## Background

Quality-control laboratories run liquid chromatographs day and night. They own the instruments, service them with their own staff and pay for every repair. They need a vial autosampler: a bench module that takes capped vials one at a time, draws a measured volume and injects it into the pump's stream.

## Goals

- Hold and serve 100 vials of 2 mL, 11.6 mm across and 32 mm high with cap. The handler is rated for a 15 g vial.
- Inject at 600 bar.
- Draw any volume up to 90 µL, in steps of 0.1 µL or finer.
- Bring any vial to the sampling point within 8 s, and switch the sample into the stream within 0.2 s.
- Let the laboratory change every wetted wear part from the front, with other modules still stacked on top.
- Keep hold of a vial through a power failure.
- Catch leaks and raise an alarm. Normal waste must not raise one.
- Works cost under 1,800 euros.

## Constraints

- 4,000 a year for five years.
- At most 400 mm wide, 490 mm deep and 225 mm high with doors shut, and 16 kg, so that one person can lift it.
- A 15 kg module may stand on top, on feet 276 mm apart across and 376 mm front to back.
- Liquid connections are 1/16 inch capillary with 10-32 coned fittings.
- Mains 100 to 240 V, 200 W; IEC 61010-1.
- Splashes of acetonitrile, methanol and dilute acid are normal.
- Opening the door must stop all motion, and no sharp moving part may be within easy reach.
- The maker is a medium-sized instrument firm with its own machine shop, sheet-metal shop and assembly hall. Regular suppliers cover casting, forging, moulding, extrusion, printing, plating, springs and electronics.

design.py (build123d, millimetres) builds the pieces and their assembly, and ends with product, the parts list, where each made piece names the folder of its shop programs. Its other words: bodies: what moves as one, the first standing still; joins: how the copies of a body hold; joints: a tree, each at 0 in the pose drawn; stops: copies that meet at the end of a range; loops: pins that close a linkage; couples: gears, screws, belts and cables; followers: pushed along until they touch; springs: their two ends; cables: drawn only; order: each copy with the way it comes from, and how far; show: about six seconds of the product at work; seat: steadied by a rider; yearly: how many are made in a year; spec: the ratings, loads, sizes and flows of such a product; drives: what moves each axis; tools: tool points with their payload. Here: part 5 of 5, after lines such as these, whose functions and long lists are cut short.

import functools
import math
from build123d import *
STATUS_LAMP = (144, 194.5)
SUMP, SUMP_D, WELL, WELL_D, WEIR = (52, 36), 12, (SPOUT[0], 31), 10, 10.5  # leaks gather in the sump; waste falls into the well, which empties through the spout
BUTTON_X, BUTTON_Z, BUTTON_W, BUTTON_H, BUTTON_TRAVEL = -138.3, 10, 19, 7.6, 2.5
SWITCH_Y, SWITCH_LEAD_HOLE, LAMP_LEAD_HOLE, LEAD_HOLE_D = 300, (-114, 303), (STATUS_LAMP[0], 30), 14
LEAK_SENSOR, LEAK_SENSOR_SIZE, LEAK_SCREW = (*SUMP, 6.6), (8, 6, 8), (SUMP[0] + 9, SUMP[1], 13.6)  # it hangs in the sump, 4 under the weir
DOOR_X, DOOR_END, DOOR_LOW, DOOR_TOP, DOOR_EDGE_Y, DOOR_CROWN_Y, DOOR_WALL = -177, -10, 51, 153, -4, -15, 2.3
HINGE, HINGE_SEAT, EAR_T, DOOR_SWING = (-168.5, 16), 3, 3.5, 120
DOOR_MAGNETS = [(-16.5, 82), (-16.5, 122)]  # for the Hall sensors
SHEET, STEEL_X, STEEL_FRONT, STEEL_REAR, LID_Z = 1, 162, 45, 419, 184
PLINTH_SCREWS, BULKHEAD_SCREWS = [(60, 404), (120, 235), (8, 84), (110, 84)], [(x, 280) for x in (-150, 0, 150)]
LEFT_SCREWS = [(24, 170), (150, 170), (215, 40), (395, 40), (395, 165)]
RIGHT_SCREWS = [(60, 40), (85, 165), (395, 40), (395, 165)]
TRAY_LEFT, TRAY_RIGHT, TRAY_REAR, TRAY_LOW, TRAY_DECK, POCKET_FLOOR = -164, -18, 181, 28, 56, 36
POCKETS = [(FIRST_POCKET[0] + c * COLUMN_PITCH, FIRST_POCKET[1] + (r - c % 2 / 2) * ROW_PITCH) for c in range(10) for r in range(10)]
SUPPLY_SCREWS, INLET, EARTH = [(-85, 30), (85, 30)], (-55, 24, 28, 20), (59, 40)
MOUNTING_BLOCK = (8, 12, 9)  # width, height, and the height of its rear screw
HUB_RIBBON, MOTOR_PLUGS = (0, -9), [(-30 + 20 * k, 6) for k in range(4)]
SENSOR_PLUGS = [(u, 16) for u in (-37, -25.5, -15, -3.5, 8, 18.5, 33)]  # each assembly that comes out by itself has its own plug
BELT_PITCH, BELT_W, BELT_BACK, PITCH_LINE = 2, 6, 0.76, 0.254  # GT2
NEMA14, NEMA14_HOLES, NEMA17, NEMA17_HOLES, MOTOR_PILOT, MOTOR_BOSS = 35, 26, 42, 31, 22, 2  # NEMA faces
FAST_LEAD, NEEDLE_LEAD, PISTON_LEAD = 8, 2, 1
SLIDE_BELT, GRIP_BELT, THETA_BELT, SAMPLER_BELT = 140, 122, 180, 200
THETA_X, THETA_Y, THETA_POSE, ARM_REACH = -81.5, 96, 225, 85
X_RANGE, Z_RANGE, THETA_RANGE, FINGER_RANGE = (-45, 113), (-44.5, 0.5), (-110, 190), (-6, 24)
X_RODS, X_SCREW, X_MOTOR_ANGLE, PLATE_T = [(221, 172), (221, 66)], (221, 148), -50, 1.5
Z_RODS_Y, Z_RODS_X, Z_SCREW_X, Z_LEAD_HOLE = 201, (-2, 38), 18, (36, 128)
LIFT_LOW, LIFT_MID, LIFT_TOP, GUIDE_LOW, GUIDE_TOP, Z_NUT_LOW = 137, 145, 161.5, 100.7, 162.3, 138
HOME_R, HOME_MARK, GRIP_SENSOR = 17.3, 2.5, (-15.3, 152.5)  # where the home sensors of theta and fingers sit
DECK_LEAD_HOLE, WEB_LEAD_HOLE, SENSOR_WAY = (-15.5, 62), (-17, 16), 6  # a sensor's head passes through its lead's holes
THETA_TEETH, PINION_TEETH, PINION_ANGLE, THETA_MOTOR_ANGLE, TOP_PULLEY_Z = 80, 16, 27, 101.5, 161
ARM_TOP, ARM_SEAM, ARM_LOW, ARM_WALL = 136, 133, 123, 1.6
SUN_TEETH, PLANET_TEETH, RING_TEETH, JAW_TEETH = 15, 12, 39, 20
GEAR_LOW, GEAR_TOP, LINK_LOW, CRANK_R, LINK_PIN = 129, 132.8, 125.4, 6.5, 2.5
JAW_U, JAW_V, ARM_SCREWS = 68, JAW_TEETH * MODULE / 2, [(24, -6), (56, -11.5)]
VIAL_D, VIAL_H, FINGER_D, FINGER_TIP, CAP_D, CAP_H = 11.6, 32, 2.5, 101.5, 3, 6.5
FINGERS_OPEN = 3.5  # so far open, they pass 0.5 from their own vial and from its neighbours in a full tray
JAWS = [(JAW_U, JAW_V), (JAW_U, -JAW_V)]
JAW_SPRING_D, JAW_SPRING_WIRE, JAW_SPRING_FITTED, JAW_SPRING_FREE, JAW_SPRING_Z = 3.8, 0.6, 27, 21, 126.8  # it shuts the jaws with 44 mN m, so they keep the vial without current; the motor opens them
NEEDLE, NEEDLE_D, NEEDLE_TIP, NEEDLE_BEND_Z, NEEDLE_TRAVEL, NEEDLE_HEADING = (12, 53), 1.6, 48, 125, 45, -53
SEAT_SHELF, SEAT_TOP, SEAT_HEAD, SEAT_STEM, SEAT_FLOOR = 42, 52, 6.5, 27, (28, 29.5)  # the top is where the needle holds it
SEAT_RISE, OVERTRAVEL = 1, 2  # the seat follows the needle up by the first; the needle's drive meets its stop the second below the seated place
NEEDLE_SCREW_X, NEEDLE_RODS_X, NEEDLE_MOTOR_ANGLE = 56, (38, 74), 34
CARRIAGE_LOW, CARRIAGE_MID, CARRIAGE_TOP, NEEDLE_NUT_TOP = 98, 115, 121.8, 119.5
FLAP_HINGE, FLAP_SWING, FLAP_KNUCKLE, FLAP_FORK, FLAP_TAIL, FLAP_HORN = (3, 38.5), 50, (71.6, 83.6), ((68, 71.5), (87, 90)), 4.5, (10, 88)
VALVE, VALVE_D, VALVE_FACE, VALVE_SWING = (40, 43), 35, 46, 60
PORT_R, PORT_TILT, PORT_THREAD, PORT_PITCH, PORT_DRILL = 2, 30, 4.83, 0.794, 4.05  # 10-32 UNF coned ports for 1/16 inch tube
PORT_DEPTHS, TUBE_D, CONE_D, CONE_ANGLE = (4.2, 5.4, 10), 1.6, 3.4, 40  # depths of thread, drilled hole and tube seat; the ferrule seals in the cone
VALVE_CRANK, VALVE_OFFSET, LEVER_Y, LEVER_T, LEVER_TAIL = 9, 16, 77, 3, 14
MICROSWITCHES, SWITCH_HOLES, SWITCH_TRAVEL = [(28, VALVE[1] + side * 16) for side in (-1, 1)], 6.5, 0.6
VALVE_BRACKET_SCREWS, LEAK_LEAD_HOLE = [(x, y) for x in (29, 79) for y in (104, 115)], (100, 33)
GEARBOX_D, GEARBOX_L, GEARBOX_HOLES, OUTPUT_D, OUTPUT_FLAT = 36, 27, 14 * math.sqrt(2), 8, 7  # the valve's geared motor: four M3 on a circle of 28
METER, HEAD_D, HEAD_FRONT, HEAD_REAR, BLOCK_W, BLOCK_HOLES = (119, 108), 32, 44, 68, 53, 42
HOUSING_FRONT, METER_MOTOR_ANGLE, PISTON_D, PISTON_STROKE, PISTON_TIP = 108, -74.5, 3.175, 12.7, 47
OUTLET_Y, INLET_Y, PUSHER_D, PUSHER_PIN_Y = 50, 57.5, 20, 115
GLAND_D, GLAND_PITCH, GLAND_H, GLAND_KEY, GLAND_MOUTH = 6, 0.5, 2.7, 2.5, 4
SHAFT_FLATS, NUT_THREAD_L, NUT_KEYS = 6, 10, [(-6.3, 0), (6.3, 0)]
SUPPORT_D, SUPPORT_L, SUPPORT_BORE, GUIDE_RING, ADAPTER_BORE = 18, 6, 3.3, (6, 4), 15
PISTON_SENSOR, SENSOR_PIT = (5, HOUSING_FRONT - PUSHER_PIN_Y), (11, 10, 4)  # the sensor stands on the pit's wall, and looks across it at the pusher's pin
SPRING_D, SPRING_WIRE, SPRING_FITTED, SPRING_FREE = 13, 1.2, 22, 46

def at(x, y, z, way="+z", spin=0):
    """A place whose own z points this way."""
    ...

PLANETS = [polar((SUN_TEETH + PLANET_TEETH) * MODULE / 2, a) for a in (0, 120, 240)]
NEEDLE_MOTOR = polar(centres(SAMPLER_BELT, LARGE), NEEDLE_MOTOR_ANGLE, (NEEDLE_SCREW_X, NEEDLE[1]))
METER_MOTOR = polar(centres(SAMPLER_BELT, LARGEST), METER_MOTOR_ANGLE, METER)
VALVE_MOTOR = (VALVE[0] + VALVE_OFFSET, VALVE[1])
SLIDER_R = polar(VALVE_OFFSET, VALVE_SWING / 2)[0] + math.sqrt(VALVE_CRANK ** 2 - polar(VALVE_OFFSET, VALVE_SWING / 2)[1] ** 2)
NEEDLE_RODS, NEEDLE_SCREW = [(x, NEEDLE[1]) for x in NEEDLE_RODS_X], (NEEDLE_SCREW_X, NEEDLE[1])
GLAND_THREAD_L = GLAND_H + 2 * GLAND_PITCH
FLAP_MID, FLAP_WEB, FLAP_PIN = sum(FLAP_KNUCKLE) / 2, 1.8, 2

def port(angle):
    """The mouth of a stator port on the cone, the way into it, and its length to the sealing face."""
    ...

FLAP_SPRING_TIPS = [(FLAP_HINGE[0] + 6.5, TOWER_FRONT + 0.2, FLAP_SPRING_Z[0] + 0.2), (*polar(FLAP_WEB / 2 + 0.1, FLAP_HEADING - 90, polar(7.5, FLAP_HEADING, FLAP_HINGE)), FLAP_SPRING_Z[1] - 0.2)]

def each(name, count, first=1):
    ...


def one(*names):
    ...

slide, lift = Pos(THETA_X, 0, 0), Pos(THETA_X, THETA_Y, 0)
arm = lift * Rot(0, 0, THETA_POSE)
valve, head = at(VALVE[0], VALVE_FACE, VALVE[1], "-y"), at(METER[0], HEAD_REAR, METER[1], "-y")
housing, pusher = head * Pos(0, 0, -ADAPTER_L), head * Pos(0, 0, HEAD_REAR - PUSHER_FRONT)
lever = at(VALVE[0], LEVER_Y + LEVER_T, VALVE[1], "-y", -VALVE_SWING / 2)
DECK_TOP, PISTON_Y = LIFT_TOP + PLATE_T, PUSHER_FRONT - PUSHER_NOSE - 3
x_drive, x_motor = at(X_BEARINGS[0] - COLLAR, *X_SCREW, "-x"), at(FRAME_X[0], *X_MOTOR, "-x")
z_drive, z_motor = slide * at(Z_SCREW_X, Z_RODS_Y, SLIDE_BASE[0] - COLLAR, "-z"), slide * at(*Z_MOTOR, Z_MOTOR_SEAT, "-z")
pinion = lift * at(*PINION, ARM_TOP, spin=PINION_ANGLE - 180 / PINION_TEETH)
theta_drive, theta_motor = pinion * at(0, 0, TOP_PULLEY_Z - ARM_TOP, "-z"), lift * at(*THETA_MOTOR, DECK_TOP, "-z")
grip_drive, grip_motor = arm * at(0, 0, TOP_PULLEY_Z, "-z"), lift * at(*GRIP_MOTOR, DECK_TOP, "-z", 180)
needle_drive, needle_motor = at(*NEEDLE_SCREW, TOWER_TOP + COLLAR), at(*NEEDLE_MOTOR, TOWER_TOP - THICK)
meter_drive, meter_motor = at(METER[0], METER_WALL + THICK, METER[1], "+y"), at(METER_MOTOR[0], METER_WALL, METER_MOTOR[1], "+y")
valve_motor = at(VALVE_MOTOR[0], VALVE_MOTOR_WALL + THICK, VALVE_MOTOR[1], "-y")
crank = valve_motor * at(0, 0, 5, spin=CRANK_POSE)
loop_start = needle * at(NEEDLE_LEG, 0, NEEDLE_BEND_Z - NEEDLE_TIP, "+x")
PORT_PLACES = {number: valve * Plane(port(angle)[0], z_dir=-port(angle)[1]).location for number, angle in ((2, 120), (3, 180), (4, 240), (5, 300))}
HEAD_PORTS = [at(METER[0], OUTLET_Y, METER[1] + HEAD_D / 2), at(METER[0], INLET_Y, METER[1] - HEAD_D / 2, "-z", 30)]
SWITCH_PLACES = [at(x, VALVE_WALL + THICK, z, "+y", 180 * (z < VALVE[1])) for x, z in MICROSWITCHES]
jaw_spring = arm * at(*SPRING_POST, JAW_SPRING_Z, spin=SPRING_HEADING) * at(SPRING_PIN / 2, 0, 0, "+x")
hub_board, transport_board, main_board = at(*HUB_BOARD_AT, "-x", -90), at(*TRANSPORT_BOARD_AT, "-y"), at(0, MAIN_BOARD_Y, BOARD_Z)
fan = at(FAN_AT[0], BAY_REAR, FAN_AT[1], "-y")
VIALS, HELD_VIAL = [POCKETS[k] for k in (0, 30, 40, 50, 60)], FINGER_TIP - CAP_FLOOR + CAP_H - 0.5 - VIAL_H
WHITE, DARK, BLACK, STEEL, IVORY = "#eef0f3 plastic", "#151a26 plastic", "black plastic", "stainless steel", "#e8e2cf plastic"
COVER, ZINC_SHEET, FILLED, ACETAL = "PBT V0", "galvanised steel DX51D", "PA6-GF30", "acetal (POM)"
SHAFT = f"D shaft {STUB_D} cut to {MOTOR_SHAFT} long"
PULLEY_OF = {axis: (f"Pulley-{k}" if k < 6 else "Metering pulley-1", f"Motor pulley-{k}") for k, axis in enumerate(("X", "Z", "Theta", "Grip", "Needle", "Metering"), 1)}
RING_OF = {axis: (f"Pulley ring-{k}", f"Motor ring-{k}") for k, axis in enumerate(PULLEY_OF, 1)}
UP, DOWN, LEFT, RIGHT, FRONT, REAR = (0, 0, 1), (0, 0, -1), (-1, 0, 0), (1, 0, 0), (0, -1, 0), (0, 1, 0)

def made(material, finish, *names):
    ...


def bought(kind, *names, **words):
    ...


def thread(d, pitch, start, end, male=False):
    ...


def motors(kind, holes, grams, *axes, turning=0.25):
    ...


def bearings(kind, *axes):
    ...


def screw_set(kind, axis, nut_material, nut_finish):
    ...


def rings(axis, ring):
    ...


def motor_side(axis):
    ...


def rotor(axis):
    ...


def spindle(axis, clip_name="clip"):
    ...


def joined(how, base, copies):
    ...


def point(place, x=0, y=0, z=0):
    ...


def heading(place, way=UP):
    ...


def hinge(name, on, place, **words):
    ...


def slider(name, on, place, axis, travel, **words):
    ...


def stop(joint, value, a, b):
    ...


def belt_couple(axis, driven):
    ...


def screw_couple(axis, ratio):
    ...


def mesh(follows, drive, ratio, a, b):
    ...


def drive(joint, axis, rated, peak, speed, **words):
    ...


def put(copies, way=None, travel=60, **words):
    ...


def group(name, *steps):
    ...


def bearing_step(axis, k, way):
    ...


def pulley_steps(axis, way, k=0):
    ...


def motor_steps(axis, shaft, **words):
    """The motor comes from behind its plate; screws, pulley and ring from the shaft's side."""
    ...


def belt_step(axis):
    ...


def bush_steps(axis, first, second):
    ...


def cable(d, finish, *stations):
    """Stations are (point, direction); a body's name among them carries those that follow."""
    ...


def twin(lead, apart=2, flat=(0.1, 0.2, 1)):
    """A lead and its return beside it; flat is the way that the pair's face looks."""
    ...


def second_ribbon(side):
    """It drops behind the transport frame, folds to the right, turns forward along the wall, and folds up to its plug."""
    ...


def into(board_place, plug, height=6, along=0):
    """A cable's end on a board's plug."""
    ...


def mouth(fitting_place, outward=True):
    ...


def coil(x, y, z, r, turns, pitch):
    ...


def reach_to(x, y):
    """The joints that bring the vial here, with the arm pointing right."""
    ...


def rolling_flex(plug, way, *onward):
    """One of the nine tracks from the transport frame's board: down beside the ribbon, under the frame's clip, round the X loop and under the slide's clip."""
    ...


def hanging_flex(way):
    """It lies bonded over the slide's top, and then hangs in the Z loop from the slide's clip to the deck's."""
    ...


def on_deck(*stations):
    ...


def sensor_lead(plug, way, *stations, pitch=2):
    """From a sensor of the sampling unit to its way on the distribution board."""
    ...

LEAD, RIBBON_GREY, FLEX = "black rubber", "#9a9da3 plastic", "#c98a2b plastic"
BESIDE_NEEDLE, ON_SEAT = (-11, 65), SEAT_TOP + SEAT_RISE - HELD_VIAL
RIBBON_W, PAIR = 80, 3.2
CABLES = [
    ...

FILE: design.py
    *[rolling_flex(SENSOR_PLUGS[0], k, *hanging_flex(k), *on_deck(((24, 56 + side, 165), LEFT), ((-7, 56 + side, 165), LEFT), ((-13 + side, 59, 167), (-1, 1, 0)), ((DECK_LEAD_HOLE[0] + side, DECK_LEAD_HOLE[1], DECK_TOP), DOWN),
                                                                  ((-18 + side, 45, LIFT_MID + 4), FRONT), *onward))
      for k, side, onward in ((5, 0.6, [((GRIP_SENSOR[0] + 1.2, 3, GRIP_SENSOR[1]), FRONT)]), (6, -0.6, [((*WEB_LEAD_HOLE, LIFT_MID), DOWN), ((-HOME_R, 3, LIFT_MID - 2.5), FRONT)]))],
    *[rolling_flex(MOTOR_PLUGS[3], k, *hanging_flex(k), *on_deck(((NEMA14 / 2, 60 - 2 * k, 171), LEFT))) for k in (7, 8)],
    # Sampling unit
    second_ribbon(-1), second_ribbon(1),
    cable(3, LEAD, ((NEEDLE_MOTOR[0], NEEDLE_MOTOR[1] + NEMA17 / 2, 133), REAR), ((112, 200, 150), REAR), ((128, 262, 158), RIGHT), into(hub_board, MOTOR_PLUGS[0])),
    cable(3, LEAD, ((METER_MOTOR[0], 136, METER_MOTOR[1] + NEMA17 / 2), UP), ((152, 142, 92), UP), ((150, 160, 131), (0, 1, 0.5)), ((120, 220, 154), REAR), ((136, 242, 158), RIGHT), into(hub_board, MOTOR_PLUGS[1])),
    cable(3, LEAD, ((VALVE_MOTOR[0] + NEMA17 / 2, 154, 35), RIGHT), ((88, 154, 35), RIGHT), ((102, 154, 52), UP), ((88, 156, 92), UP), ((88, 156, 120), UP), ((102, 160, 135), (1, 0.5, 0.2)), ((112, 200, 144), (0.3, 1, 0.3)), ((134, 222, 158), RIGHT), into(hub_board, MOTOR_PLUGS[2])),
    *[sensor_lead(0, k, ((NEEDLE_SCREW_X + 3, 38.3, z), RIGHT), ((82, 38.8, z), RIGHT), ((90, 56, z_on), REAR), ((92, 130, z_on), REAR), ((104, 170, z_on + 8), REAR), ((124, 256, 171), (1, 1, 0)))
      for k, (z, z_on) in enumerate(((CARRIAGE_MID + NEEDLE_TRAVEL, 158), (CARRIAGE_LOW + 6, 132)))],
    sensor_lead(1, 1, ((METER[0] + PISTON_SENSOR[0] - 1.2, PUSHER_PIN_Y + 2, METER[1] + HEAD_D / 2), (0, 1, 1)), ((125, 128, 128), REAR), ((128, 170, 135), REAR), ((130, 244, 166), (0.5, 1, 0))),
    *[sensor_lead(2, k + 0.5, ((-6.8, 12, z), REAR), ((-7, 26 + 2 * k, z + 16), UP), ((-7, 31, 162 + 2 * k), (0, 0.4, 1)), ((4, 36 + 1.5 * k, 175), RIGHT), ((120, 36 + 1.5 * k, 175), RIGHT),
                  ((145, 60, 172 + 2 * k), REAR), ((138, 234, 172 + 2 * k), REAR)) for k, (_, z) in enumerate(DOOR_MAGNETS)],
    sensor_lead(5, 1, ((*LEAK_SENSOR[:2], LEAK_SENSOR[2] + LEAK_SENSOR_SIZE[2]), UP), ((72, 42, 24), (1, 0.5, 0.2)), ((LEAK_LEAD_HOLE[0], 66, LEAK_LEAD_HOLE[1]), REAR), ((LEAK_LEAD_HOLE[0], 80, LEAK_LEAD_HOLE[1]), REAR),
                ((104, 130, 34), REAR), ((106, 146, 52), UP), ((88, 150, 92), UP), ((88, 150, 122), UP), ((106, 160, 142), (1, 1, 0.4)), ((108, 196, 156), (0.3, 1, 0.3))),
    *[half for k, (x, z) in enumerate(MICROSWITCHES) for half in twin(sensor_lead(3, k + 0.5, ((x - 6.4, 77, z + 2 - 4 * (z < VALVE[1])), LEFT), ((14, 92, z), REAR), ((16, 130, 35 - 4 * k), REAR), ((30, 166, 35 - 4 * k), REAR),
                  ((30, 177, 35 - 4 * k), REAR), ((44, 184, 35 - 4 * k), RIGHT), ((78 + 4 * k, 184, 35 - 4 * k), RIGHT), ((104 + 3 * k, 190, 72), UP), ((104 + 3 * k, 190, 130), UP), ((112, 204, 160), (1, 1, 0.4)), pitch=4), 2)],
    *twin(sensor_lead(4, 1, ((STATUS_LAMP[0], 7, STATUS_LAMP[1]), REAR), ((*LAMP_LEAD_HOLE, LID_Z), DOWN), ((147, 50, 176), REAR), ((138, 206, 175), REAR)), PAIR),
    # Liquid: valve port 2, metering head, loop, needle, seat, port 5; port 4 to the leak pan's well, and out through the spout. The capillaries are stainless, in sleeves; the loop, 0.4 bore and one tube with the needle, holds over 100 uL
    cable(1, "#2a62d8 plastic", mouth(PORT_PLACES[2]), ((42, 22, 63), RIGHT), ((92, 31, 66), (1, 0.3, 0)), mouth(HEAD_PORTS[1], False)),
    cable(2.4, "#dfe6f0 plastic", "needle", (point(loop_start), heading(loop_start)), "frame", *coil(102, 30, 128, 40, 3, 2.5), ((146, 24, 122), UP), ((132, 38, 152), (-1, 1, 0)), mouth(HEAD_PORTS[0], False)),
    cable(1, "#58b028 plastic", "seat", ((*NEEDLE, SEAT_TOP - SEAT_STEM), DOWN), "frame", ((16, 43, 19.5), (0.5, -1, 0)), ((42, 15, 21), RIGHT), mouth(PORT_PLACES[5], False)),
    cable(1.6, "white plastic", mouth(PORT_PLACES[4]), ((42, 12, 28), RIGHT), ((56, 22, 25), (0, 1, -0.2)), ((45, 30, 21), (-1, 0.2, -0.4)), ((*WELL, WEIR - 2), DOWN)),
]

product = {
    "name": "HPLC vial autosampler",
    "yearly": 4000,
    "pieces": {
        **made(COVER, WHITE, "Plinth", "Top cover", "Left panel", "Right panel", "Window strip", "Front cover", "Power button"),
        **made(COVER, BLACK, "Belt guard"),
        **made(COVER, WHITE, "Name plate"),
        **made(COVER, DARK, "Front door", "Side door", "Dark band", "Safety cover"),
        **made(ZINC_SHEET, "zinc steel", "Steel case", "Lid", "Bulkhead", "X motor plate", "Motor deck", "Valve bracket", "Door keeper"),
        **made("stainless steel 304", STEEL, "Sampler frame", "Needle tower", "Needle clamp", "Jaw link", "Valve lever", "Piston spring"),
        **made("stainless spring steel 301", STEEL, "Seat spring", "Jaw spring"),
        **made("foam", "dark grey foam", "Lower foam", "Upper foam"),  # expanded polypropylene
        **made("PBT-GF30", "#4c505c plastic", "Tray"),
        **made("PBT-GF30", BLACK, "Tray base", "Seat adapter", "Safety flap", "Flap bracket", "X slide", "Z arm", "Needle arm"),
        **made("PP", BLACK, "Funnel"),
        **made("PP", WHITE, "Leak pan"),
        **made("aluminium A380", "aluminium", "Transport frame", "Sampler hood"),
        **made(FILLED, BLACK, "Gripper arm", "Gripper cover"),
        **made(ACETAL, IVORY, "Pulley", "Metering pulley", "Motor pulley", "Planet", "Ring gear", "Valve slider"),
        **made(ACETAL, BLACK, "Double jaw", "Single jaw"),
        **made("rubber EPDM", "#58b028 rubber", "Finger cap"),
        **made("brass C360", "brass", "Theta gear", "Pusher"),
        **made("stainless steel 303", STEEL, "Finger", "Theta pinion", "Sun shaft", "Stator ring", "Valve body", "Loading nut", "Valve shaft", "Seal support"),
        **made("stainless steel 316", STEEL, "Stator head", "Metering head", "Needle"),
        **made("aluminium 6061-T6", "aluminium", "Head adapter", "Drive housing", "Valve crank"),
        **made("FR4", "green", "Main board", "Distribution board", "Code board"),
        **motors(f"NEMA 14 stepper motor 35 x 28, 0.1 N m, 0.8 A, {SHAFT}, with optical encoder", NEMA14_HOLES, 160, "X", "Z"),
        **motors(f"NEMA 14 pancake stepper motor 35 x 14, 0.05 N m, 0.5 A, {SHAFT}, with optical encoder", NEMA14_HOLES, 90, "Theta", "Grip"),
        **motors(f"NEMA 17 stepper motor 42 x 40, 0.4 N m, 1 A, {SHAFT}", NEMA17_HOLES, 290, "Needle", "Metering"),
        **motors("NEMA 17 stepper motor 42 x 40, 0.42 N m, 4 V 1.2 A, with planetary gearbox 3.71 : 1, 36 x 27", GEARBOX_HOLES, 480, "Valve", turning=0.05),
        **screw_set(f"lead screw Tr8 x {FAST_LEAD}, 243 long, with anti-backlash nut", "X", "acetal", IVORY),
        **screw_set(f"lead screw Tr8 x {FAST_LEAD}, 130 long, with anti-backlash nut", "Z", "acetal", IVORY),
        **screw_set(f"lead screw Tr8 x {NEEDLE_LEAD}, 115 long, with anti-backlash nut", "Needle", "acetal", IVORY),
        **screw_set(f"ball screw 8 x {PISTON_LEAD}, 59 long, with sleeve nut", "Metering", "steel", "steel"),
        **bearings("flanged ball bearing F625-2Z 5 x 16 x 5", "X", "Z", "Needle"),
        **bearings("flanged ball bearing F695-2Z 5 x 13 x 4", "Pinion"),
        **bearings("flanged ball bearing F6803-2Z 17 x 26 x 5", "Theta"),
        **bearings("BEARING 608", "Metering"),
        **bought("stainless thrust ball bearing SF8-16M 8 x 16 x 5", "Thrust bearing outer", "Thrust bearing inner", finish=STEEL, material="stainless steel"),
        **{name: words for axis, length in (("X", 233), ("Z", 121), ("Needle", 104))
           for name, words in bought(f"hardened and ground stainless shaft 8 h6 x {length}", f"{axis} rod", finish=STEEL, material="stainless steel").items()},
        **bought("flanged polymer plain bearing 8 x 10 x 8", "X bush", "Z bush", "Needle bush", finish="#d8cf8a plastic", material="acetal"),
        **{name: words for length, axes in ((SLIDE_BELT, ("X", "Z")), (THETA_BELT, ("Theta",)), (GRIP_BELT, ("Grip",)), (SAMPLER_BELT, ("Needle", "Metering")))
           for name, words in bought(f"toothed belt GT2 {length} x {BELT_W}", *[f"{a} belt" for a in axes], finish="black rubber", material="rubber").items()},
        **bought("reflective optical sensor on its flex", "X sensor", "Z sensor", "Theta sensor", "Grip sensor", "Needle sensor", "Piston sensor", finish=BLACK, material="plastic", grams=0.3),  # a black piece has a white patch where one looks
        **bought("Hall sensor 2 mT on its flex", "Door sensor", finish=BLACK, material="plastic", grams=0.2),
        **bought("rubber grommet for an 8 mm hole", "Grommet", finish="black rubber", material="rubber"),
        **bought("rubber grommet for a 14 mm hole in 2 mm sheet", "Sampler grommet", finish="black rubber", material="rubber"),
        **bought("rubber grommet for a 14 mm hole", "Case grommet", finish="black rubber", material="rubber"),
        **bought("screw-on flat cable clamp, 9 wide", "Flex clip", finish=IVORY, material="PA6"),
        **bought("stainless spring hose clip 10", "Hose clip", finish=STEEL, material="stainless steel", flexible=True),
        **bought("push-on retaining ring 5 x 10", "Pulley ring", "Motor ring", finish=STEEL, material="stainless steel", flexible=True),
        **bought("aluminium spacer 7 x 4.3 x 44", "Stay", finish="aluminium", material="aluminium"),
        **bought("aluminium spacer 12 x 8.2 x 25", "Stop sleeve", finish="aluminium", material="aluminium"),
        **bought("self-clinching pilot pin 4 x 6 with knurled neck", "Locating pin", finish=STEEL, material="stainless steel"),
        **bought("board mounting block M3, 8 x 8 x 12", "Mounting block", finish="tin", material="brass",
                 threads=[thread(3, 0.5, (0, 0, 0), (0, 0, 6)), thread(3, 0.5, *[(0, side * MOUNTING_BLOCK[0] / 2, MOUNTING_BLOCK[2]) for side in (1, -1)])]),
        **bought("serrated lock washer DIN 6798 A 4.3", "Earth washer", finish="zinc steel", material="steel"),
        **bought("push-on retaining ring 10 x 19", "Seat ring", finish=STEEL, material="stainless steel", flexible=True),
        **bought("knurled stainless pin 3 x 8", "Hinge pin", finish=STEEL, material="stainless steel"),
        **bought("stainless ferrule for 1/16 inch tube", "Needle collar", finish=STEEL, material="stainless steel"),
        **bought("ring terminal M4", "Earth lug", finish="tin", material="copper"),
        **bought("corrugated drain hose, PP, 10 across, 190 long", "Drain hose", finish="white plastic", material="PP", flexible=True),
        **bought("ISO4032 M4", "Earth nut", "Fan nut"),
        **bought("PTC leak sensor with a 5 V logic output", "Leak sensor", finish="#2f7d45 plastic", material="plastic", grams=1),
        **bought("ultra-subminiature microswitch 12.8 x 6.5 x 5.8, 30 V 0.1 A", "Microswitch", "Microswitch button", finish=BLACK, material="plastic"),
        **bought("rectangular LED 2 x 5, green", "Power lamp", finish="#3c4238 plastic", material="plastic"),
        **bought("LED light bar 10.4 x 3.6, red and green", "Status lamp", finish="#2c2e2c plastic", material="plastic"),
        **bought("latching push switch 250 V 4 A", "Power switch", "Switch plunger", finish=BLACK, material="plastic"),
        **bought("enclosed power supply 100-240 V to 24 V 200 W, with IEC C14 inlet and electronic fuse", "Power supply", finish="zinc steel", material="steel", grams=1300,
                 threads=[thread(4, 0.7, (u, 0, v), (u, -10, v)) for u, v in SUPPLY_SCREWS]),
        **bought("fan 80 x 80 x 25 with brushless motor, 24 V 2 W", "Fan", finish=BLACK, material="plastic", grams=60),
        **bought("fan 80 x 80 x 25 with brushless motor, 24 V 2 W", "Fan rotor", finish=BLACK, material="plastic", grams=30),
        **bought("sapphire piston 1/8 inch in a steel foot", "Piston", finish=STEEL, material="stainless steel"),
        **bought("spring-energised piston seal 1/8 x 1/4 inch, graphite-filled PTFE", "Piston seal", finish=BLACK, material="PTFE", flexible=True),
        **bought("spring-energised isolation seal 13 x 16 x 2, PTFE", "Isolation seal", finish="white plastic", material="PTFE", flexible=True),
        **bought("rotor seal for a six-port valve, 600 bar, unfilled PEEK, 15.8 x 4, three grooves", "Rotor seal", finish="#b9a58a plastic", material="PEEK", grams=1),
        **bought("needle seat insert, 600 bar, unfilled PEEK, 60 degree cone", "Needle seat", finish="#b9a58a plastic", material="PEEK", grams=0.1),
        **bought("stainless tube 2.5 x 0.25, 10 long", "Drip tube", finish=STEEL, material="stainless steel"),
        **bought("zirconia guide ring 1/8 inch x 6 x 4", "Guide ring", finish="white", material="ceramic"),
        **bought("three packs of two stainless disc springs DIN 2093 16 x 8.2 x 0.9, 6.45 high when free", "Disc springs", finish=STEEL, material="stainless steel"),
        **bought("stainless torsion spring, wire 0.4, 3.4 across, 5 coils, legs 130 degrees apart when free", "Flap spring", finish=STEEL, material="stainless steel", flexible=True),
        **bought("capillary fitting 10-32 UNF for 1/16 inch tube", "Valve fitting", "Head fitting", finish=STEEL, material="stainless steel",
                 threads=[thread(PORT_THREAD, PORT_PITCH, (0, 0, 2.6), (0, 0, 0.5 - PORT_DEPTHS[0]), True)]),
        **bought("blank plug 10-32 UNF", "Blank plug", finish=STEEL, material="stainless steel", threads=[thread(PORT_THREAD, PORT_PITCH, (0, 0, 2.6), (0, 0, 0.5 - PORT_DEPTHS[0]), True)]),
        **bought("sample vial 2 mL, 11.6 x 32, with cap", "Vial", "Sample vial", finish="clear", material="glass", grams=4, prop=True),
        **bought("circlip DIN 471 17", "Theta circlip", finish="blackened steel", material="spring steel", flexible=True),
        **bought("circlip DIN 472 22", "Housing circlip", finish="blackened steel", material="spring steel", flexible=True),
        **bought("circlip DIN 471 8", "Metering circlip", "Rod circlip", finish="blackened steel", material="spring steel", flexible=True),
        **bought("washer DIN 9021 M3, A2", "Lever washer", finish=STEEL, material="stainless steel"),
        **bought("DIN6799 3.2", "X clip", "Z clip", "Needle clip", "Pinion clip", "Seat clip", "Rod clip"),
        **bought("stainless steel ball 6, grade 100", "Pusher ball", finish=STEEL, material="stainless steel"),
        **bought("MAGNET 6x3", "Door magnet"),
        **bought("FOOT 20x2", "Foot"),
        **bought("CLINCH M4", "Clinch nut"),
        **bought("CLINCH M3", "Sampler nut", "Tower nut"),
        **bought("STANDOFF M3x6", "Standoff"),
        **bought("ISO2338 2x6 A2", "Rotor pin"),
        **bought("ISO2338 3x18 A2", "Stator dowel"),
        **bought("ISO2338 2x10", "Planet pin"),
        **bought("knurled stainless pin 2 x 22", "Flap pin", finish=STEEL, material="stainless steel"),
        **bought("ISO2338 3x10", "Jaw pin"),
        **bought("ISO2338 3x12", "Pusher pin"),
        **bought("ISO2338 4x14", "Crank pin"),
        **bought("TAPPING 2.2x6.5", "Code board screw", "Gripper screw", "Clamp screw", "Keeper screw", "Leak screw", "Flex screw"),
        **bought("TAPPING 2.9x6.5", "Lid screw", "Rear screw"),
        **bought("TAPPING 2.9x8", "Switch screw", "Left screw", "Right screw", "Window screw"),
        **bought("TAPPING 2.9x9.5", "Plinth screw", "Bulkhead screw", "Strip screw", "Door screw", "Base screw", "Deck screw"),
        **bought("ISO7045 M4x30", "Fan screw"),
        **bought("ISO7380 M3x8 with locking patch", "X plate screw"),
        **bought("ISO7380 M3x6 with locking patch", *[f"{axis} motor screw" for axis in (*PULLEY_OF, "Valve")]),
        **bought("ISO7045 M2x6 with locking patch", "Hub screw"),
        **bought("ISO7045 M2x8", "Microswitch screw"),
        **bought("ISO7045 M3x6 A2", "Board screw", "Bracket screw", "Guard screw", "Belt guard screw", "Block screw", "Port screw"),
        **bought("ISO7045 M3x6 A2 with locking patch", "Lever screw"),
        **bought("ISO7045 M3x8 A2", "Hood screw", "Tower screw", "Valve screw"),
        **bought("ISO7045 M4x6", "Sampler screw"),
        **bought("ISO7045 M4x8", "Frame screw", "Supply screw", "Earth screw"),
        **bought("ISO4026 M3x8 with locking patch", "Crank set screw", "Rod screw"),
        **bought("ISO4762 M4x12 A2", "Adapter screw"),
        **bought("ISO4762 M4x25 A2", "Stator bolt"),
        **bought("ISO4762 M4x55", "Stay screw"),
        **bought("ISO4762 M5x12", "Housing screw"),
        **bought("ISO4762 M5x60 A2", "Head screw"),
        "Valve body": {**made("stainless steel 303", STEEL, "Valve body")["Valve body"], "threads": [thread(18, 1, (0, 0, -28), (0, 0, NUT_THREAD_L - 28))]},
        "Seat body": {**made("stainless steel 316", STEEL, "Seat body")["Seat body"], "threads": [thread(GLAND_D, GLAND_PITCH, (0, 0, 0), (0, 0, -GLAND_THREAD_L))]},
        "Seat gland": {**made("stainless steel 316", STEEL, "Seat gland")["Seat gland"], "threads": [thread(GLAND_D, GLAND_PITCH, (0, 0, 0), (0, 0, -GLAND_H), True)]},
        "Loading nut": {**made("stainless steel 303", STEEL, "Loading nut")["Loading nut"], "threads": [thread(18, 1, (0, 0, -28), (0, 0, -20.5), True)]},
    },
    "bodies": {
        "frame": ["Plinth-1"],
        "door": ["Front door-1", *each("Door magnet", 3)],
        "tray": ["Tray-1", *each("Vial", len(VIALS))],
        "power": one("Power button", "Power lamp", "Switch plunger"),
        "fan": ["Fan rotor-1"],
        "x": [*one("X slide", "X nut", "Z sensor"), "Flex clip-1", "Flex clip-3", *each("Flex screw", 2), *each("Flex screw", 2, 5),
              *each("X bush", 4), *each("Z rod", 2), *each("Rod circlip", 4), *rings("Z", "outer"), *motor_side("Z")],
        "z": [*one("Z arm", "Z nut", "Motor deck", "Grommet", "Theta sensor", "Grip sensor"), "Flex clip-2", *each("Flex screw", 2, 3), *each("Z bush", 4), *each("Deck screw", 4),
              *rings("Theta", "outer"), *rings("Pinion", "outer"), *motor_side("Theta"), *motor_side("Grip")],
        "theta": [*one("Theta gear", "Theta circlip", "Gripper arm", "Gripper cover"), *rings("Theta", "inner"), *each("Hub screw", 3), *each("Planet pin", 3), *each("Jaw pin", 2), *each("Gripper screw", 2)],
        "pinion": [*one("Theta pinion", "Pinion clip"), PULLEY_OF["Theta"][0], RING_OF["Theta"][0], *rings("Pinion", "inner")],
        "fingers": ["Double jaw-1", *each("Finger", 2), *each("Finger cap", 2)],
        "thumb": ["Single jaw-1", "Finger-3", "Finger cap-3"],
        "vial": ["Sample vial-1"],
        "link": ["Jaw link-1"],
        "ring": ["Ring gear-1"],
        **{f"planet {k}": [f"Planet-{k}"] for k in (1, 2, 3)},
        "sun": ["Sun shaft-1", PULLEY_OF["Grip"][0], RING_OF["Grip"][0]],
        "needle": [*one("Needle arm", "Needle nut", "Needle", "Needle clamp", "Needle collar"), *each("Needle bush", 4), *each("Clamp screw", 2)],
        "seat": one("Seat body", "Needle seat", "Seat gland", "Seat clip"),
        "flap": ["Safety flap-1"],
        "metering": one("Pusher", "Pusher ball", "Pusher pin", "Metering nut"),
        "piston": ["Piston-1"],
        "valve": [*one("Valve shaft", "Rotor seal", "Disc springs", "Thrust bearing inner", "Valve lever", "Lever washer", "Lever screw"), *each("Rotor pin", 3)],
        "slider": ["Valve slider-1"],
        **{f"button {k}": [f"Microswitch button-{k}"] for k in (1, 2)},
        "valve rotor": one("Valve rotor", "Valve crank", "Crank pin", "Crank set screw"),
        **{f"{axis.lower()} screw": spindle(axis) for axis in ("X", "Z", "Needle")},
        "metering screw": spindle("Metering", "circlip"),
        **{f"{axis.lower()} rotor": rotor(axis) for axis in PULLEY_OF},
    },
    "joins": [
        *joined("glue", "Plinth-1", each("Foot", 4)),
        *joined("press", "Steel case-1", [*each("Clinch nut", 6), *each("Locating pin", 4), *each("Standoff", 4)]),
        ["Power lamp-1", "Power button-1", "glue"], ["Switch plunger-1", "Power button-1", "press"],
        ["Top cover-1", "Steel case-1", "snap"], ["Name plate-1", "Top cover-1", "glue"], ["Status lamp-1", "Top cover-1", "glue"],
        ["Front cover-1", "Left panel-1", "snap"], ["Front cover-1", "Right panel-1", "snap"], ["Dark band-1", "Front cover-1", "glue"],
        *joined("press", "Side door-1", each("Hinge pin", 2)),
        *joined("glue", "Front door-1", each("Door magnet", 3)),
        *joined("rests", "Tray-1", each("Vial", len(VIALS))),
        *joined("press", "Transport frame-1", rings("X", "outer")),
        *joined("press", "X slide-1", [*each("X bush", 4), "X nut-1", *each("Z rod", 2), *rings("Z", "outer")]),
        *joined("press", "Z arm-1", [*each("Z bush", 4), "Z nut-1", *rings("Theta", "outer"), *rings("Pinion", "outer")]),
        *joined("press", "Theta gear-1", [*rings("Theta", "inner"), *each("Planet pin", 3)]),
        *joined("press", "Theta pinion-1", [*rings("Pinion", "inner"), PULLEY_OF["Theta"][0]]),
        [PULLEY_OF["Grip"][0], "Sun shaft-1", "press"],
        *joined("press", "Double jaw-1", each("Finger", 2)), ["Finger-3", "Single jaw-1", "press"],
        *[[f"Finger cap-{k}", f"Finger-{k}", "press"] for k in (1, 2, 3)],
        *[join for axis in ("X", "Z", "Needle", "Metering") for join in joined("press", f"{axis} screw-1", [*rings(axis, "inner"), PULLEY_OF[axis][0]])],

        *[[f"{axis} rotor-1", PULLEY_OF[axis][1], "press"] for axis in PULLEY_OF],
        *[[RING_OF[axis][1], f"{axis} rotor-1", "clamp"] for axis in PULLEY_OF],
        *[[RING_OF[axis][0], shaft, "clamp"] for axis, shaft in zip(PULLEY_OF, one("X screw", "Z screw", "Theta pinion", "Sun shaft", "Needle screw", "Metering screw"))],
        *joined("press", "Sampler frame-1", each("Sampler nut", 7)), *joined("press", "Needle tower-1", each("Tower nut", 5)),
        ["X sensor-1", "Transport frame-1", "glue"], ["Z sensor-1", "X slide-1", "glue"], *joined("glue", "Z arm-1", one("Theta sensor", "Grip sensor")),
        *joined("press", "Needle tower-1", rings("Needle", "outer")),
        *joined("glue", "Needle tower-1", each("Needle sensor", 2)),
        *joined("press", "Needle arm-1", [*each("Needle bush", 4), "Needle nut-1"]),
        *joined("crimp", "Needle-1", one("Needle collar")), ["Seat ring-1", "Seat adapter-1", "clamp"], ["Flap pin-1", "Flap bracket-1", "press"],
        ["Drain hose-1", "Funnel-1", "press"], ["Hose clip-1", "Drain hose-1", "clamp"],
        *joined("glue", "Safety cover-1", each("Door sensor", 2)),
        *joined("press", "Valve shaft-1", each("Rotor pin", 3)),
        ["Loading nut-1", "Valve body-1", "glue"],  # thread locker, once the preload is set
        *joined("press", "Stator ring-1", one("Isolation seal", "Stator dowel")), ["Crank pin-1", "Valve crank-1", "press"],
        ["Piston seal-1", "Metering head-1", "press"], ["Drip tube-1", "Metering head-1", "glue"], ["Guide ring-1", "Seal support-1", "glue"],
        *joined("press", "Pusher-1", one("Pusher ball", "Pusher pin")), ["Metering nut-1", "Pusher-1", "glue"],  # retaining compound; its flange takes the thrust
        *joined("press", "Drive housing-1", rings("Metering", "outer")), ["Piston sensor-1", "Drive housing-1", "glue"],
    ],
    "joints": [
        slider("x", "frame", slide * at(Z_SCREW_X, *X_RODS[0]), RIGHT, X_RANGE, after={"theta": THETA_RANGE[0]}),
        slider("z", "x", slide * at(Z_RODS_X[0], Z_RODS_Y, LIFT_MID), UP, Z_RANGE),
        hinge("theta", "z", arm * at(0, 0, LIFT_MID), range=list(THETA_RANGE)),
        hinge("fingers", "theta", arm * at(*JAWS[0], GEAR_LOW + 2), range=list(FINGER_RANGE), after={"vial": HELD_VIAL - POCKET_FLOOR}),
        slider("needle", "frame", at(*NEEDLE_RODS[0], CARRIAGE_MID), UP, (-OVERTRAVEL, NEEDLE_TRAVEL)),
        slider("seat", "frame", at(*NEEDLE, SEAT_TOP - SEAT_HEAD + 1), UP, (-OVERTRAVEL - 0.2, SEAT_RISE)),
        hinge("flap", "frame", at(*FLAP_HINGE, FLAP_MID, "-z"), range=[0, FLAP_SWING]),
        slider("metering", "frame", pusher * at(0, 0, -10), REAR, (0, PISTON_STROKE)),
        hinge("valve", "frame", valve * at(0, 0, -9), range=[0, VALVE_SWING]),
        hinge("x screw", "frame", x_drive), hinge("x rotor", "frame", x_motor),
        hinge("z screw", "x", z_drive), hinge("z rotor", "x", z_motor),
        hinge("pinion", "z", pinion * at(0, 0, LIFT_MID - ARM_TOP)), hinge("theta rotor", "z", theta_motor),
        hinge("thumb", "theta", arm * at(*JAWS[1], GEAR_LOW + 2)),
        hinge("link", "fingers", arm * at(JAW_U, JAW_V + CRANK_R, LINK_LOW + 1)),
        hinge("ring", "theta", arm * at(0, 0, LINK_LOW + 1)),
        *[hinge(f"planet {k}", "theta", arm * at(u, v, GEAR_LOW + 2)) for k, (u, v) in enumerate(PLANETS, 1)],
        hinge("sun", "theta", arm * at(0, 0, LIFT_MID)), hinge("grip rotor", "z", grip_motor),
        hinge("needle screw", "frame", needle_drive), hinge("needle rotor", "frame", needle_motor),
        hinge("metering screw", "frame", meter_drive), hinge("metering rotor", "frame", meter_motor),
        slider("piston", "frame", head, REAR, (0, PISTON_STROKE)),
        slider("slider", "valve", lever * at(SLIDER_R, 0, 1), heading(lever, RIGHT), (0, VALVE_OFFSET + VALVE_CRANK - SLIDER_R)),
        hinge("valve rotor", "frame", valve_motor),
        *[slider(f"button {k}", "frame", place * at(0, 5, 4), heading(place, REAR), travel) for k, place, travel in zip((1, 2), SWITCH_PLACES, ((-SWITCH_TRAVEL, 0), (0, SWITCH_TRAVEL)))],
        # The vial is only gripped, and free once it is set down
        slider("vial", "theta", arm * at(ARM_REACH, 0, FINGER_TIP + 2), DOWN, (0, HELD_VIAL - POCKET_FLOOR), comes_out=True, holds_by=["Finger cap-3", "Sample vial-1"]),
        hinge("fan", "frame", fan * at(0, 0, 10)),
        hinge("door", "frame", at(*HINGE, DOOR_LOW + 1, "-z"), range=[0, DOOR_SWING], holds_by="hand"),  # when shut, its magnet holds it on the keeper, and it holds the tray in
        slider("tray", "frame", at(*POCKETS[54], TRAY_LOW), FRONT, (0, 200), comes_out=True, lifts_off=True, after={"door": 90}),
        slider("power", "frame", at(BUTTON_X, SWITCH_Y, BUTTON_Z), REAR, (0, BUTTON_TRAVEL), holds_by=one("Power switch", "Switch plunger")),
    ],
    "stops": [
        *[stop("x", value, bush_, "Transport frame-1") for value, bush_ in zip(X_RANGE, ("X bush-1", "X bush-3"))],
        *[stop("z", value, bush_, "X slide-1") for value, bush_ in zip(Z_RANGE, ("Z bush-1", "Z bush-3"))],
        stop("needle", -OVERTRAVEL, "Needle bush-1", "Stop sleeve-1"), stop("needle", NEEDLE_TRAVEL, "Needle bush-3", "Needle tower-1"),
        stop("seat", -OVERTRAVEL - 0.2, "Seat body-1", "Seat adapter-1"), stop("seat", SEAT_RISE, "Seat clip-1", "Seat adapter-1"),
        *[stop("flap", value, "Safety flap-1", "Flap bracket-1") for value in (0, FLAP_SWING)],
        stop("metering", 0, "Pusher-1", "Head adapter-1"), stop("metering", PISTON_STROKE, "Metering nut-1", "Metering screw-1"),
        stop("door", 0, "Front door-1", "Dark band-1"), stop("door", DOOR_SWING, "Front door-1", "Side door-1"), stop("tray", 0, "Tray-1", "Tray base-1"),
    ],
    "loops": [
        {"between": ["ring", "link"], "at": point(arm, 0, CRANK_R, LINK_LOW + 1), "axis": UP},
        {"between": ["slider", "valve rotor"], "at": point(lever, SLIDER_R, 0, 1), "axis": FRONT},
    ],
    "couples": [
        screw_couple("X", 360 / FAST_LEAD), belt_couple("X", "x screw"),
        screw_couple("Z", 360 / FAST_LEAD), belt_couple("Z", "z screw"),
        mesh("pinion", "theta", -THETA_TEETH / PINION_TEETH, "Theta pinion-1", "Theta gear-1"), belt_couple("Theta", "pinion"),
        mesh("thumb", "fingers", -1, "Single jaw-1", "Double jaw-1"),
        *[mesh(f"planet {k}", "ring", RING_TEETH / PLANET_TEETH, f"Planet-{k}", "Ring gear-1") for k in (1, 2, 3)],
        mesh("sun", "planet 1", -PLANET_TEETH / SUN_TEETH, "Sun shaft-1", "Planet-1"), belt_couple("Grip", "sun"),
        screw_couple("Needle", -360 / NEEDLE_LEAD), belt_couple("Needle", "needle screw"),
        screw_couple("Metering", -360 / PISTON_LEAD), belt_couple("Metering", "metering screw"),
    ],
    "followers": [{"joint": "piston", "between": ["Piston-1", "Pusher ball-1"], "toward": 1},
                  {"joint": "seat", "between": ["Needle seat-1", "Needle-1"], "toward": 1},
                  {"joint": "flap", "between": ["Safety flap-1", "Finger cap-3"], "toward": -1},
                  *[{"joint": f"button {k}", "between": [f"Microswitch button-{k}", "Valve lever-1"], "toward": 1} for k in (1, 2)]],
    "springs": [{"copy": "Piston spring-1", "from": ["frame", point(head, z=-SUPPORT_L)], "to": ["piston", point(head, z=-SUPPORT_L - SPRING_FITTED)]},
                {"copy": "Seat spring-1", "from": ["frame", [*NEEDLE, SEAT_FLOOR[1]]], "to": ["seat", [*NEEDLE, SEAT_TOP - SEAT_HEAD]]},
                {"copy": "Jaw spring-1", "from": ["theta", point(jaw_spring)], "to": ["thumb", point(jaw_spring, z=JAW_SPRING_FITTED)]},
                {"copy": "Flap spring-1", "from": ["frame", list(FLAP_SPRING_TIPS[0])], "to": ["flap", list(FLAP_SPRING_TIPS[1])]}],
    "drives": [
        drive("x", "X", 50, 80, 80), drive("z", "Z", 50, 80, 60), drive("theta", "Theta", 0.33, 0.42, 180),
        drive("fingers", "Grip", 0.16, 0.2, 120, **{"with": "theta"}),
        drive("needle", "Needle", 200, 400, 15), drive("metering", "Metering", 700, 1200, 2), drive("valve", "Valve", 2, 3, 430),
        {"joint": "fan", "by": one("Fan", "Fan rotor"), "rated": 0.003, "peak": 0.006, "speed": 15000},
    ],
    "tools": [{"on": "Double jaw-1", "at": point(arm, ARM_REACH, 0, FINGER_TIP + 2), "payload_kg": 0.015}],
    # Rails: mains 100 to 240 V, 200 W, from the inlet, which is part of the enclosed and earthed supply; the front switch works its 5 V standby input,
    # and its power-good output lights the button. 24 V 8 A from the supply to the main board,
    # for the seven drivers and the fan (0.1 A); 5 V 3 A from the board's LM2596, for logic, encoders, sensors and lamps.
    # First 64-way ribbon, to the board on the transport frame: TMC2226 drivers U2 (X, 0.8 A, lead), U3 (Z, 0.8 A), U4 (theta, 0.5 A) and U5 (fingers, 0.5 A), these three by
    # the rolling flex, which also brings back their encoders (shielded by earthed ways from the coils, and filtered) and home sensors; the X home sensor and the code board have flex of their own. All inputs go to the ATmega2560.
    # Second ribbon, to the board on the right wall: U6 (needle, 1 A), U7 (metering, 1 A) and U8 (valve, 1.2 A), each by its lead; two needle sensors, the piston sensor,
    # two door sensors, the leak sensor, two valve microswitches and the status lamp by flex, each of the six on its own plug. Each coil has two wires of the ribbon.
    # There is no brake and no stop button: the front switch cuts the 24 V, and an open door or a leak makes the controller stop the step pulses.
    # The drivers keep their holding current then, so the piston stays against the pressure. Without current a spring keeps the jaws on the vial, and the piston is homed anew at the next start.
    # The seat's capillary is brazed into the seat body; those from the pump and to the column, at ports 1 and 6, belong to the neighbouring modules
    "cables": CABLES,
    "order": [
        put("Plinth"), put(each("Foot", 4), DOWN), put("Leak pan", UP), put("Leak sensor", UP), put("Leak screw", UP),
        put(["Power switch", "Switch plunger"], UP), put(each("Switch screw", 2), UP), put("Power button", FRONT, 310), put("Power lamp", FRONT),
        group("case", put("Steel case"), put(each("Clinch nut", 6), DOWN), put(each("Locating pin", 4), DOWN), put(each("Standoff", 4), RIGHT), put("Case grommet-1", UP)),
        put("@case", UP), put(each("Plinth screw", len(PLINTH_SCREWS)), UP, 180),
        put("Left panel", LEFT), put(each("Left screw", len(LEFT_SCREWS)), RIGHT), put("Right panel", RIGHT), put(each("Right screw", len(RIGHT_SCREWS)), LEFT),
        put("Power supply", UP, 180), put(each("Supply screw", 2), REAR), put("Earth screw", REAR), put("Earth lug", FRONT), put("Earth washer", FRONT), put("Earth nut", FRONT),
        put(["Fan", "Fan rotor"], UP, 180), put(each("Fan screw", 4), REAR), put(each("Fan nut", 4), FRONT),
        group("main board", put("Main board"), put(each("Mounting block", 2), UP), put(each("Block screw", 2), DOWN)),
        put("Lower foam", UP, 180), put("@main board", path=[[0, -12, 0], [0, 0, 90]]), put(each("Port screw", 2), REAR), put("Upper foam", UP, 90), put("Bulkhead", UP, 180), put(each("Bulkhead screw", 3), UP, 180),

        group("stator ring", put("Stator ring"), put("Stator dowel", FRONT)),
        group("valve", put("Valve body"), put("Loading nut", REAR), put(["Thrust bearing outer", "Thrust bearing inner"], FRONT), put("Disc springs", FRONT),
              put("Valve shaft", FRONT), put(each("Rotor pin", 3), FRONT), put("@stator ring", FRONT), put("Isolation seal", FRONT), put("Rotor seal", FRONT),
              put("Stator head", FRONT), put(each("Stator bolt", 3), FRONT), put("Blank plug", heading(PORT_PLACES[3])),
              *[put(f"Valve fitting-{k}", heading(PORT_PLACES[number])) for k, number in enumerate((2, 4, 5), 1)]),
        group("valve drive", put("Valve bracket"), put(["Valve motor", "Valve rotor"], REAR), put(each("Valve motor screw", 4), FRONT), put("Valve crank", FRONT),
              put("Crank set screw", heading(crank, LEFT)), put("Crank pin", FRONT), put("Valve slider", FRONT)),
        group("pusher", put("Pusher"), put("Pusher ball", FRONT), put(["Metering screw", "Metering nut"], REAR)),
        group("metering drive", put("Drive housing"), put("@pusher", REAR, 90), put("Pusher pin", UP), bearing_step("Metering", 2, REAR), bearing_step("Metering", 1, REAR),
              put("Housing circlip", REAR), put("Metering circlip", REAR), put("Piston sensor", UP)),
        group("metering head", put("Metering head"), put("Drip tube", DOWN), put("Piston seal", REAR), put("Seal support", REAR), put("Guide ring", REAR), put("Head adapter", REAR), put(each("Adapter screw", 2), FRONT),
              put("Piston spring", REAR), put("Piston", REAR), put("Head fitting-1", UP), put("Head fitting-2", DOWN)),
        group("needle", put("Needle"), put("Needle collar", DOWN, 70)),
        group("needle arm", put("Needle arm"), *bush_steps("Needle", DOWN, UP)),
        group("needle drive", put("Needle tower"), put(each("Tower nut", 3), REAR, 90), put(each("Tower nut", 2, 4), DOWN), put(each("Needle sensor", 2), REAR, 90),
              put("@needle arm", LEFT, 90), put(each("Stop sleeve", 2), REAR, 90), put(each("Needle rod", 2), UP, 110), put(each("Rod clip", 2), REAR),
              put(["Needle screw", "Needle nut"], UP, 120), bearing_step("Needle", 1, UP), bearing_step("Needle", 2, DOWN), put("Needle clip", LEFT),
              *pulley_steps("Needle", UP), *motor_steps("Needle", UP), belt_step("Needle"), put("@needle", FRONT), put("Needle clamp", FRONT), put(each("Clamp screw", 2), FRONT)),
        group("seat", put("Seat body"), put("Needle seat", UP), put("Seat gland", UP), put("Seat spring", DOWN), put("Seat adapter", DOWN), put("Seat clip", LEFT)),
        group("flap", put("Flap bracket"), put("Safety flap", REAR), put("Flap spring", RIGHT), put("Flap pin", UP)),
        group("drain hose", put("Drain hose"), put("Hose clip", UP)),
        group("safety cover", put("Safety cover"), put("Funnel", UP), put(each("Door sensor", 2), LEFT), put("Door keeper", FRONT), put(each("Keeper screw", 2), FRONT)),
        group("sampling unit", put("Sampler frame"), put(each("Sampler nut", 7), DOWN), put("Sampler grommet", FRONT),
              put("@valve", FRONT), put(each("Valve screw", 3), REAR, 130), *[put([f"Microswitch-{k}", f"Microswitch button-{k}"], REAR, 130) for k in (1, 2)], put(each("Microswitch screw", 4), REAR, 130),
              put("Valve lever", REAR, 130), put("Lever washer", REAR, 130), put("Lever screw", REAR, 130), put("@valve drive", REAR, 130), put(each("Bracket screw", 4), UP),
              put("Sampler hood", UP), put(each("Hood screw", 3), UP), put("@seat", UP), put("Seat ring", DOWN),
              put(["Metering motor", "Metering rotor"], path=[[0, -14, 0], [0, 0, 110]]), put(each("Metering motor screw", 4), REAR), *pulley_steps("Metering", REAR, 1),
              put("@metering drive", path=[[0, -12, 0], [0, 0, 60]]), put(each("Housing screw", 2), REAR), *pulley_steps("Metering", REAR), belt_step("Metering"),
              put("@needle drive", UP, 120), put(each("Tower screw", 3), UP, 120), put("Stay", LEFT, 90), put("Stay screw", UP),
              put("Belt guard", UP), put(each("Belt guard screw", 2), UP), put("@metering head", FRONT, 90), put(each("Head screw", 2), FRONT, 90),
              put("@flap", FRONT), put("Guard screw-1", FRONT)),
        put("@sampling unit", UP, 180), put(each("Sampler screw", 3), UP, 180),
        put("Distribution board", path=[[-20, 0, 0], [0, 0, 70]]), put(each("Board screw", 4), LEFT),
        group("tray base", put("Tray base"), put("Code board", REAR), put(each("Code board screw", 2), REAR)),
        put("@tray base", path=[[0, 0, 3], [0, -200, 0]]), put(each("Base screw", 4), UP, 180),
        put("@safety cover", FRONT), put(each("Guard screw", 2, 2), FRONT), put("@drain hose", path=[[0, 0, -7.5], [0, -60, 0]]),
        group("doors", put("Side door"), put("Front door", FRONT), put("Hinge pin-1", DOWN), put("Hinge pin-2", UP), put(each("Door magnet", 3), REAR)),
        group("front cover", put("Front cover"), put("Dark band", FRONT)), put("@front cover", FRONT),
        group("tray", put("Tray"), put(each("Vial", len(VIALS)), UP)), put("@tray", FRONT, 200),
        put("@doors", path=[[0, -3, 0], [-200, 0, 0]]), put(each("Door screw", 2), LEFT), put(each("Window screw", 2), RIGHT), put("Window strip", LEFT), put(each("Strip screw", 2), LEFT),

        group("double jaw", put("Double jaw"), put(each("Finger", 2), DOWN), put(each("Finger cap", 2), DOWN)),
        group("single jaw", put("Single jaw"), put("Finger-3", DOWN), put("Finger cap-3", DOWN)),
        group("gripper", put("Theta gear"), put("Gripper arm", DOWN), put(each("Planet pin", 3), DOWN), put(each("Hub screw", 3), DOWN), put(each("Jaw pin", 2), DOWN),
              put("Sun shaft", DOWN), put(each("Planet", 3), DOWN), put("Ring gear", DOWN), put("@double jaw", DOWN), put("@single jaw", DOWN), put("Jaw link", DOWN), put("Jaw spring", DOWN),
              put("Gripper cover", DOWN), put(each("Gripper screw", 2), DOWN)),
        group("motor deck", put("Motor deck"), put("Grommet", UP), put("Flex clip-2", REAR), put(each("Flex screw", 2, 3), REAR)),
        *[group(f"{axis.lower()} motor", put([f"{axis} motor", f"{axis} rotor"]), *pulley_steps(axis, DOWN, 1)) for axis in ("Theta", "Grip")],
        group("z arm", put("Z arm"), *bush_steps("Z", DOWN, UP), put("Theta sensor", DOWN),
              bearing_step("Pinion", 1, UP), bearing_step("Pinion", 2, DOWN), put("Theta pinion", DOWN), put("Pinion clip", path=[[0, 8, 0], [0, 0, 30]]),
              bearing_step("Theta", 1, UP), bearing_step("Theta", 2, DOWN), put("@gripper", DOWN), put("Theta circlip", UP), put("Grip sensor", UP),
              *pulley_steps("Theta", UP), *pulley_steps("Grip", UP), belt_step("Theta"), belt_step("Grip"), put("@motor deck", UP), put(each("Deck screw", 4), UP),
              put("@theta motor", UP), put(each("Theta motor screw", 4), DOWN), put("@grip motor", UP), put(each("Grip motor screw", 4), DOWN)),
        group("x slide", put("X slide"), *bush_steps("X", LEFT, RIGHT), put("Z sensor", FRONT), put("Flex clip-3", FRONT), put(each("Flex screw", 2, 5), FRONT),
              put("@z arm", FRONT), put(each("Z rod", 2), UP, 130),
              put(each("Rod circlip", 2), DOWN), put(each("Rod circlip", 2, 3), UP),
              put(["Z screw", "Z nut"], DOWN, 140), bearing_step("Z", 1, DOWN), bearing_step("Z", 2, UP), put("Z clip", FRONT),
              *pulley_steps("Z", DOWN), *motor_steps("Z", DOWN, path=[[0, 0, 16], [0, 50, 0]]), belt_step("Z"), put("Flex clip-1", UP), put(each("Flex screw", 2), UP)),
        group("x motor", put("X motor plate"), *motor_steps("X", LEFT)),
        group("transport", put("Transport frame"), put("@x motor", LEFT), put(each("X plate screw", 2), RIGHT), put("Flex clip-4", UP, 100), put(each("Flex screw", 2, 7), UP, 100),
              put("X sensor", FRONT, 70), put("Distribution board-2", FRONT, 70), put(each("Board screw", 4, 5), FRONT, 70), put("@x slide", FRONT, 90), put(each("X rod", 2), RIGHT, 240), put(each("Rod screw", 4), FRONT),
              put(["X screw", "X nut"], RIGHT, 250), bearing_step("X", 1, LEFT), bearing_step("X", 2, RIGHT), put("X clip", DOWN),
              *pulley_steps("X", LEFT), belt_step("X"), put("Sample vial", DOWN)),
        put("@transport", UP, 180), put(each("Frame screw", 3), UP, 180),

        group("lid", put("Lid"), put("Case grommet-2", UP)), put("@lid", UP), put(each("Lid screw", 4), UP), put(each("Rear screw", 2), REAR),
        group("top cover", put("Top cover"), put("Name plate", FRONT), put("Status lamp", FRONT)), put("@top cover", UP),
    ],
    "show": [
        {"move": {"door": 105, "valve": VALVE_SWING, "needle": NEEDLE_TRAVEL}, "seconds": 0.7},
        {"move": reach_to(*BESIDE_NEEDLE), "seconds": 0.7},
        {"move": {"z": ON_SEAT + 2}, "seconds": 0.3},
        {"move": reach_to(*NEEDLE), "seconds": 0.4},
        {"move": {"z": ON_SEAT}, "seconds": 0.2},
        {"move": {"needle": 8}, "seconds": 0.4},
        {"move": {"metering": PISTON_STROKE}, "seconds": 0.5},
        {"move": {"needle": NEEDLE_TRAVEL}, "seconds": 0.4},
        {"move": {"z": ON_SEAT + 2}, "seconds": 0.2},
        {"move": reach_to(*BESIDE_NEEDLE), "seconds": 0.4},
        {"move": {"z": 0}, "seconds": 0.3},
        {"move": {"x": 0, "theta": 0}, "seconds": 0.7},
        {"move": {"theta": 0, "z": POCKET_FLOOR - HELD_VIAL, "needle": 0}, "seconds": 0.5},
        {"move": {"theta": 0, "fingers": FINGERS_OPEN, "valve": 0}, "seconds": 0.3},
        {"move": {"theta": 0, "z": 0, "vial": HELD_VIAL - POCKET_FLOOR, "metering": 0}, "seconds": 0.5},
    ],
    "spec": {"size": [345, 435, 200], "grams": 14500, "volts": 230, "watts": 200,
             "loads": [{"in": "Metering head-1", "bar": 600}],
             "flows": [{"of": "water", "bar": 600, "in": point(valve, *port(60)[0] + port(60)[1] * 2), "out": point(valve, *port(0)[0] + port(0)[1] * 2), "open": {"valve": VALVE_SWING}, "bore": 0.25},
                       {"of": "water", "bar": 600, "in": point(valve, *port(60)[0] + port(60)[1] * 2), "out": point(valve, *port(120)[0] + port(120)[1] * 9), "open": {"valve": 0}, "bore": 0.25}]},
}
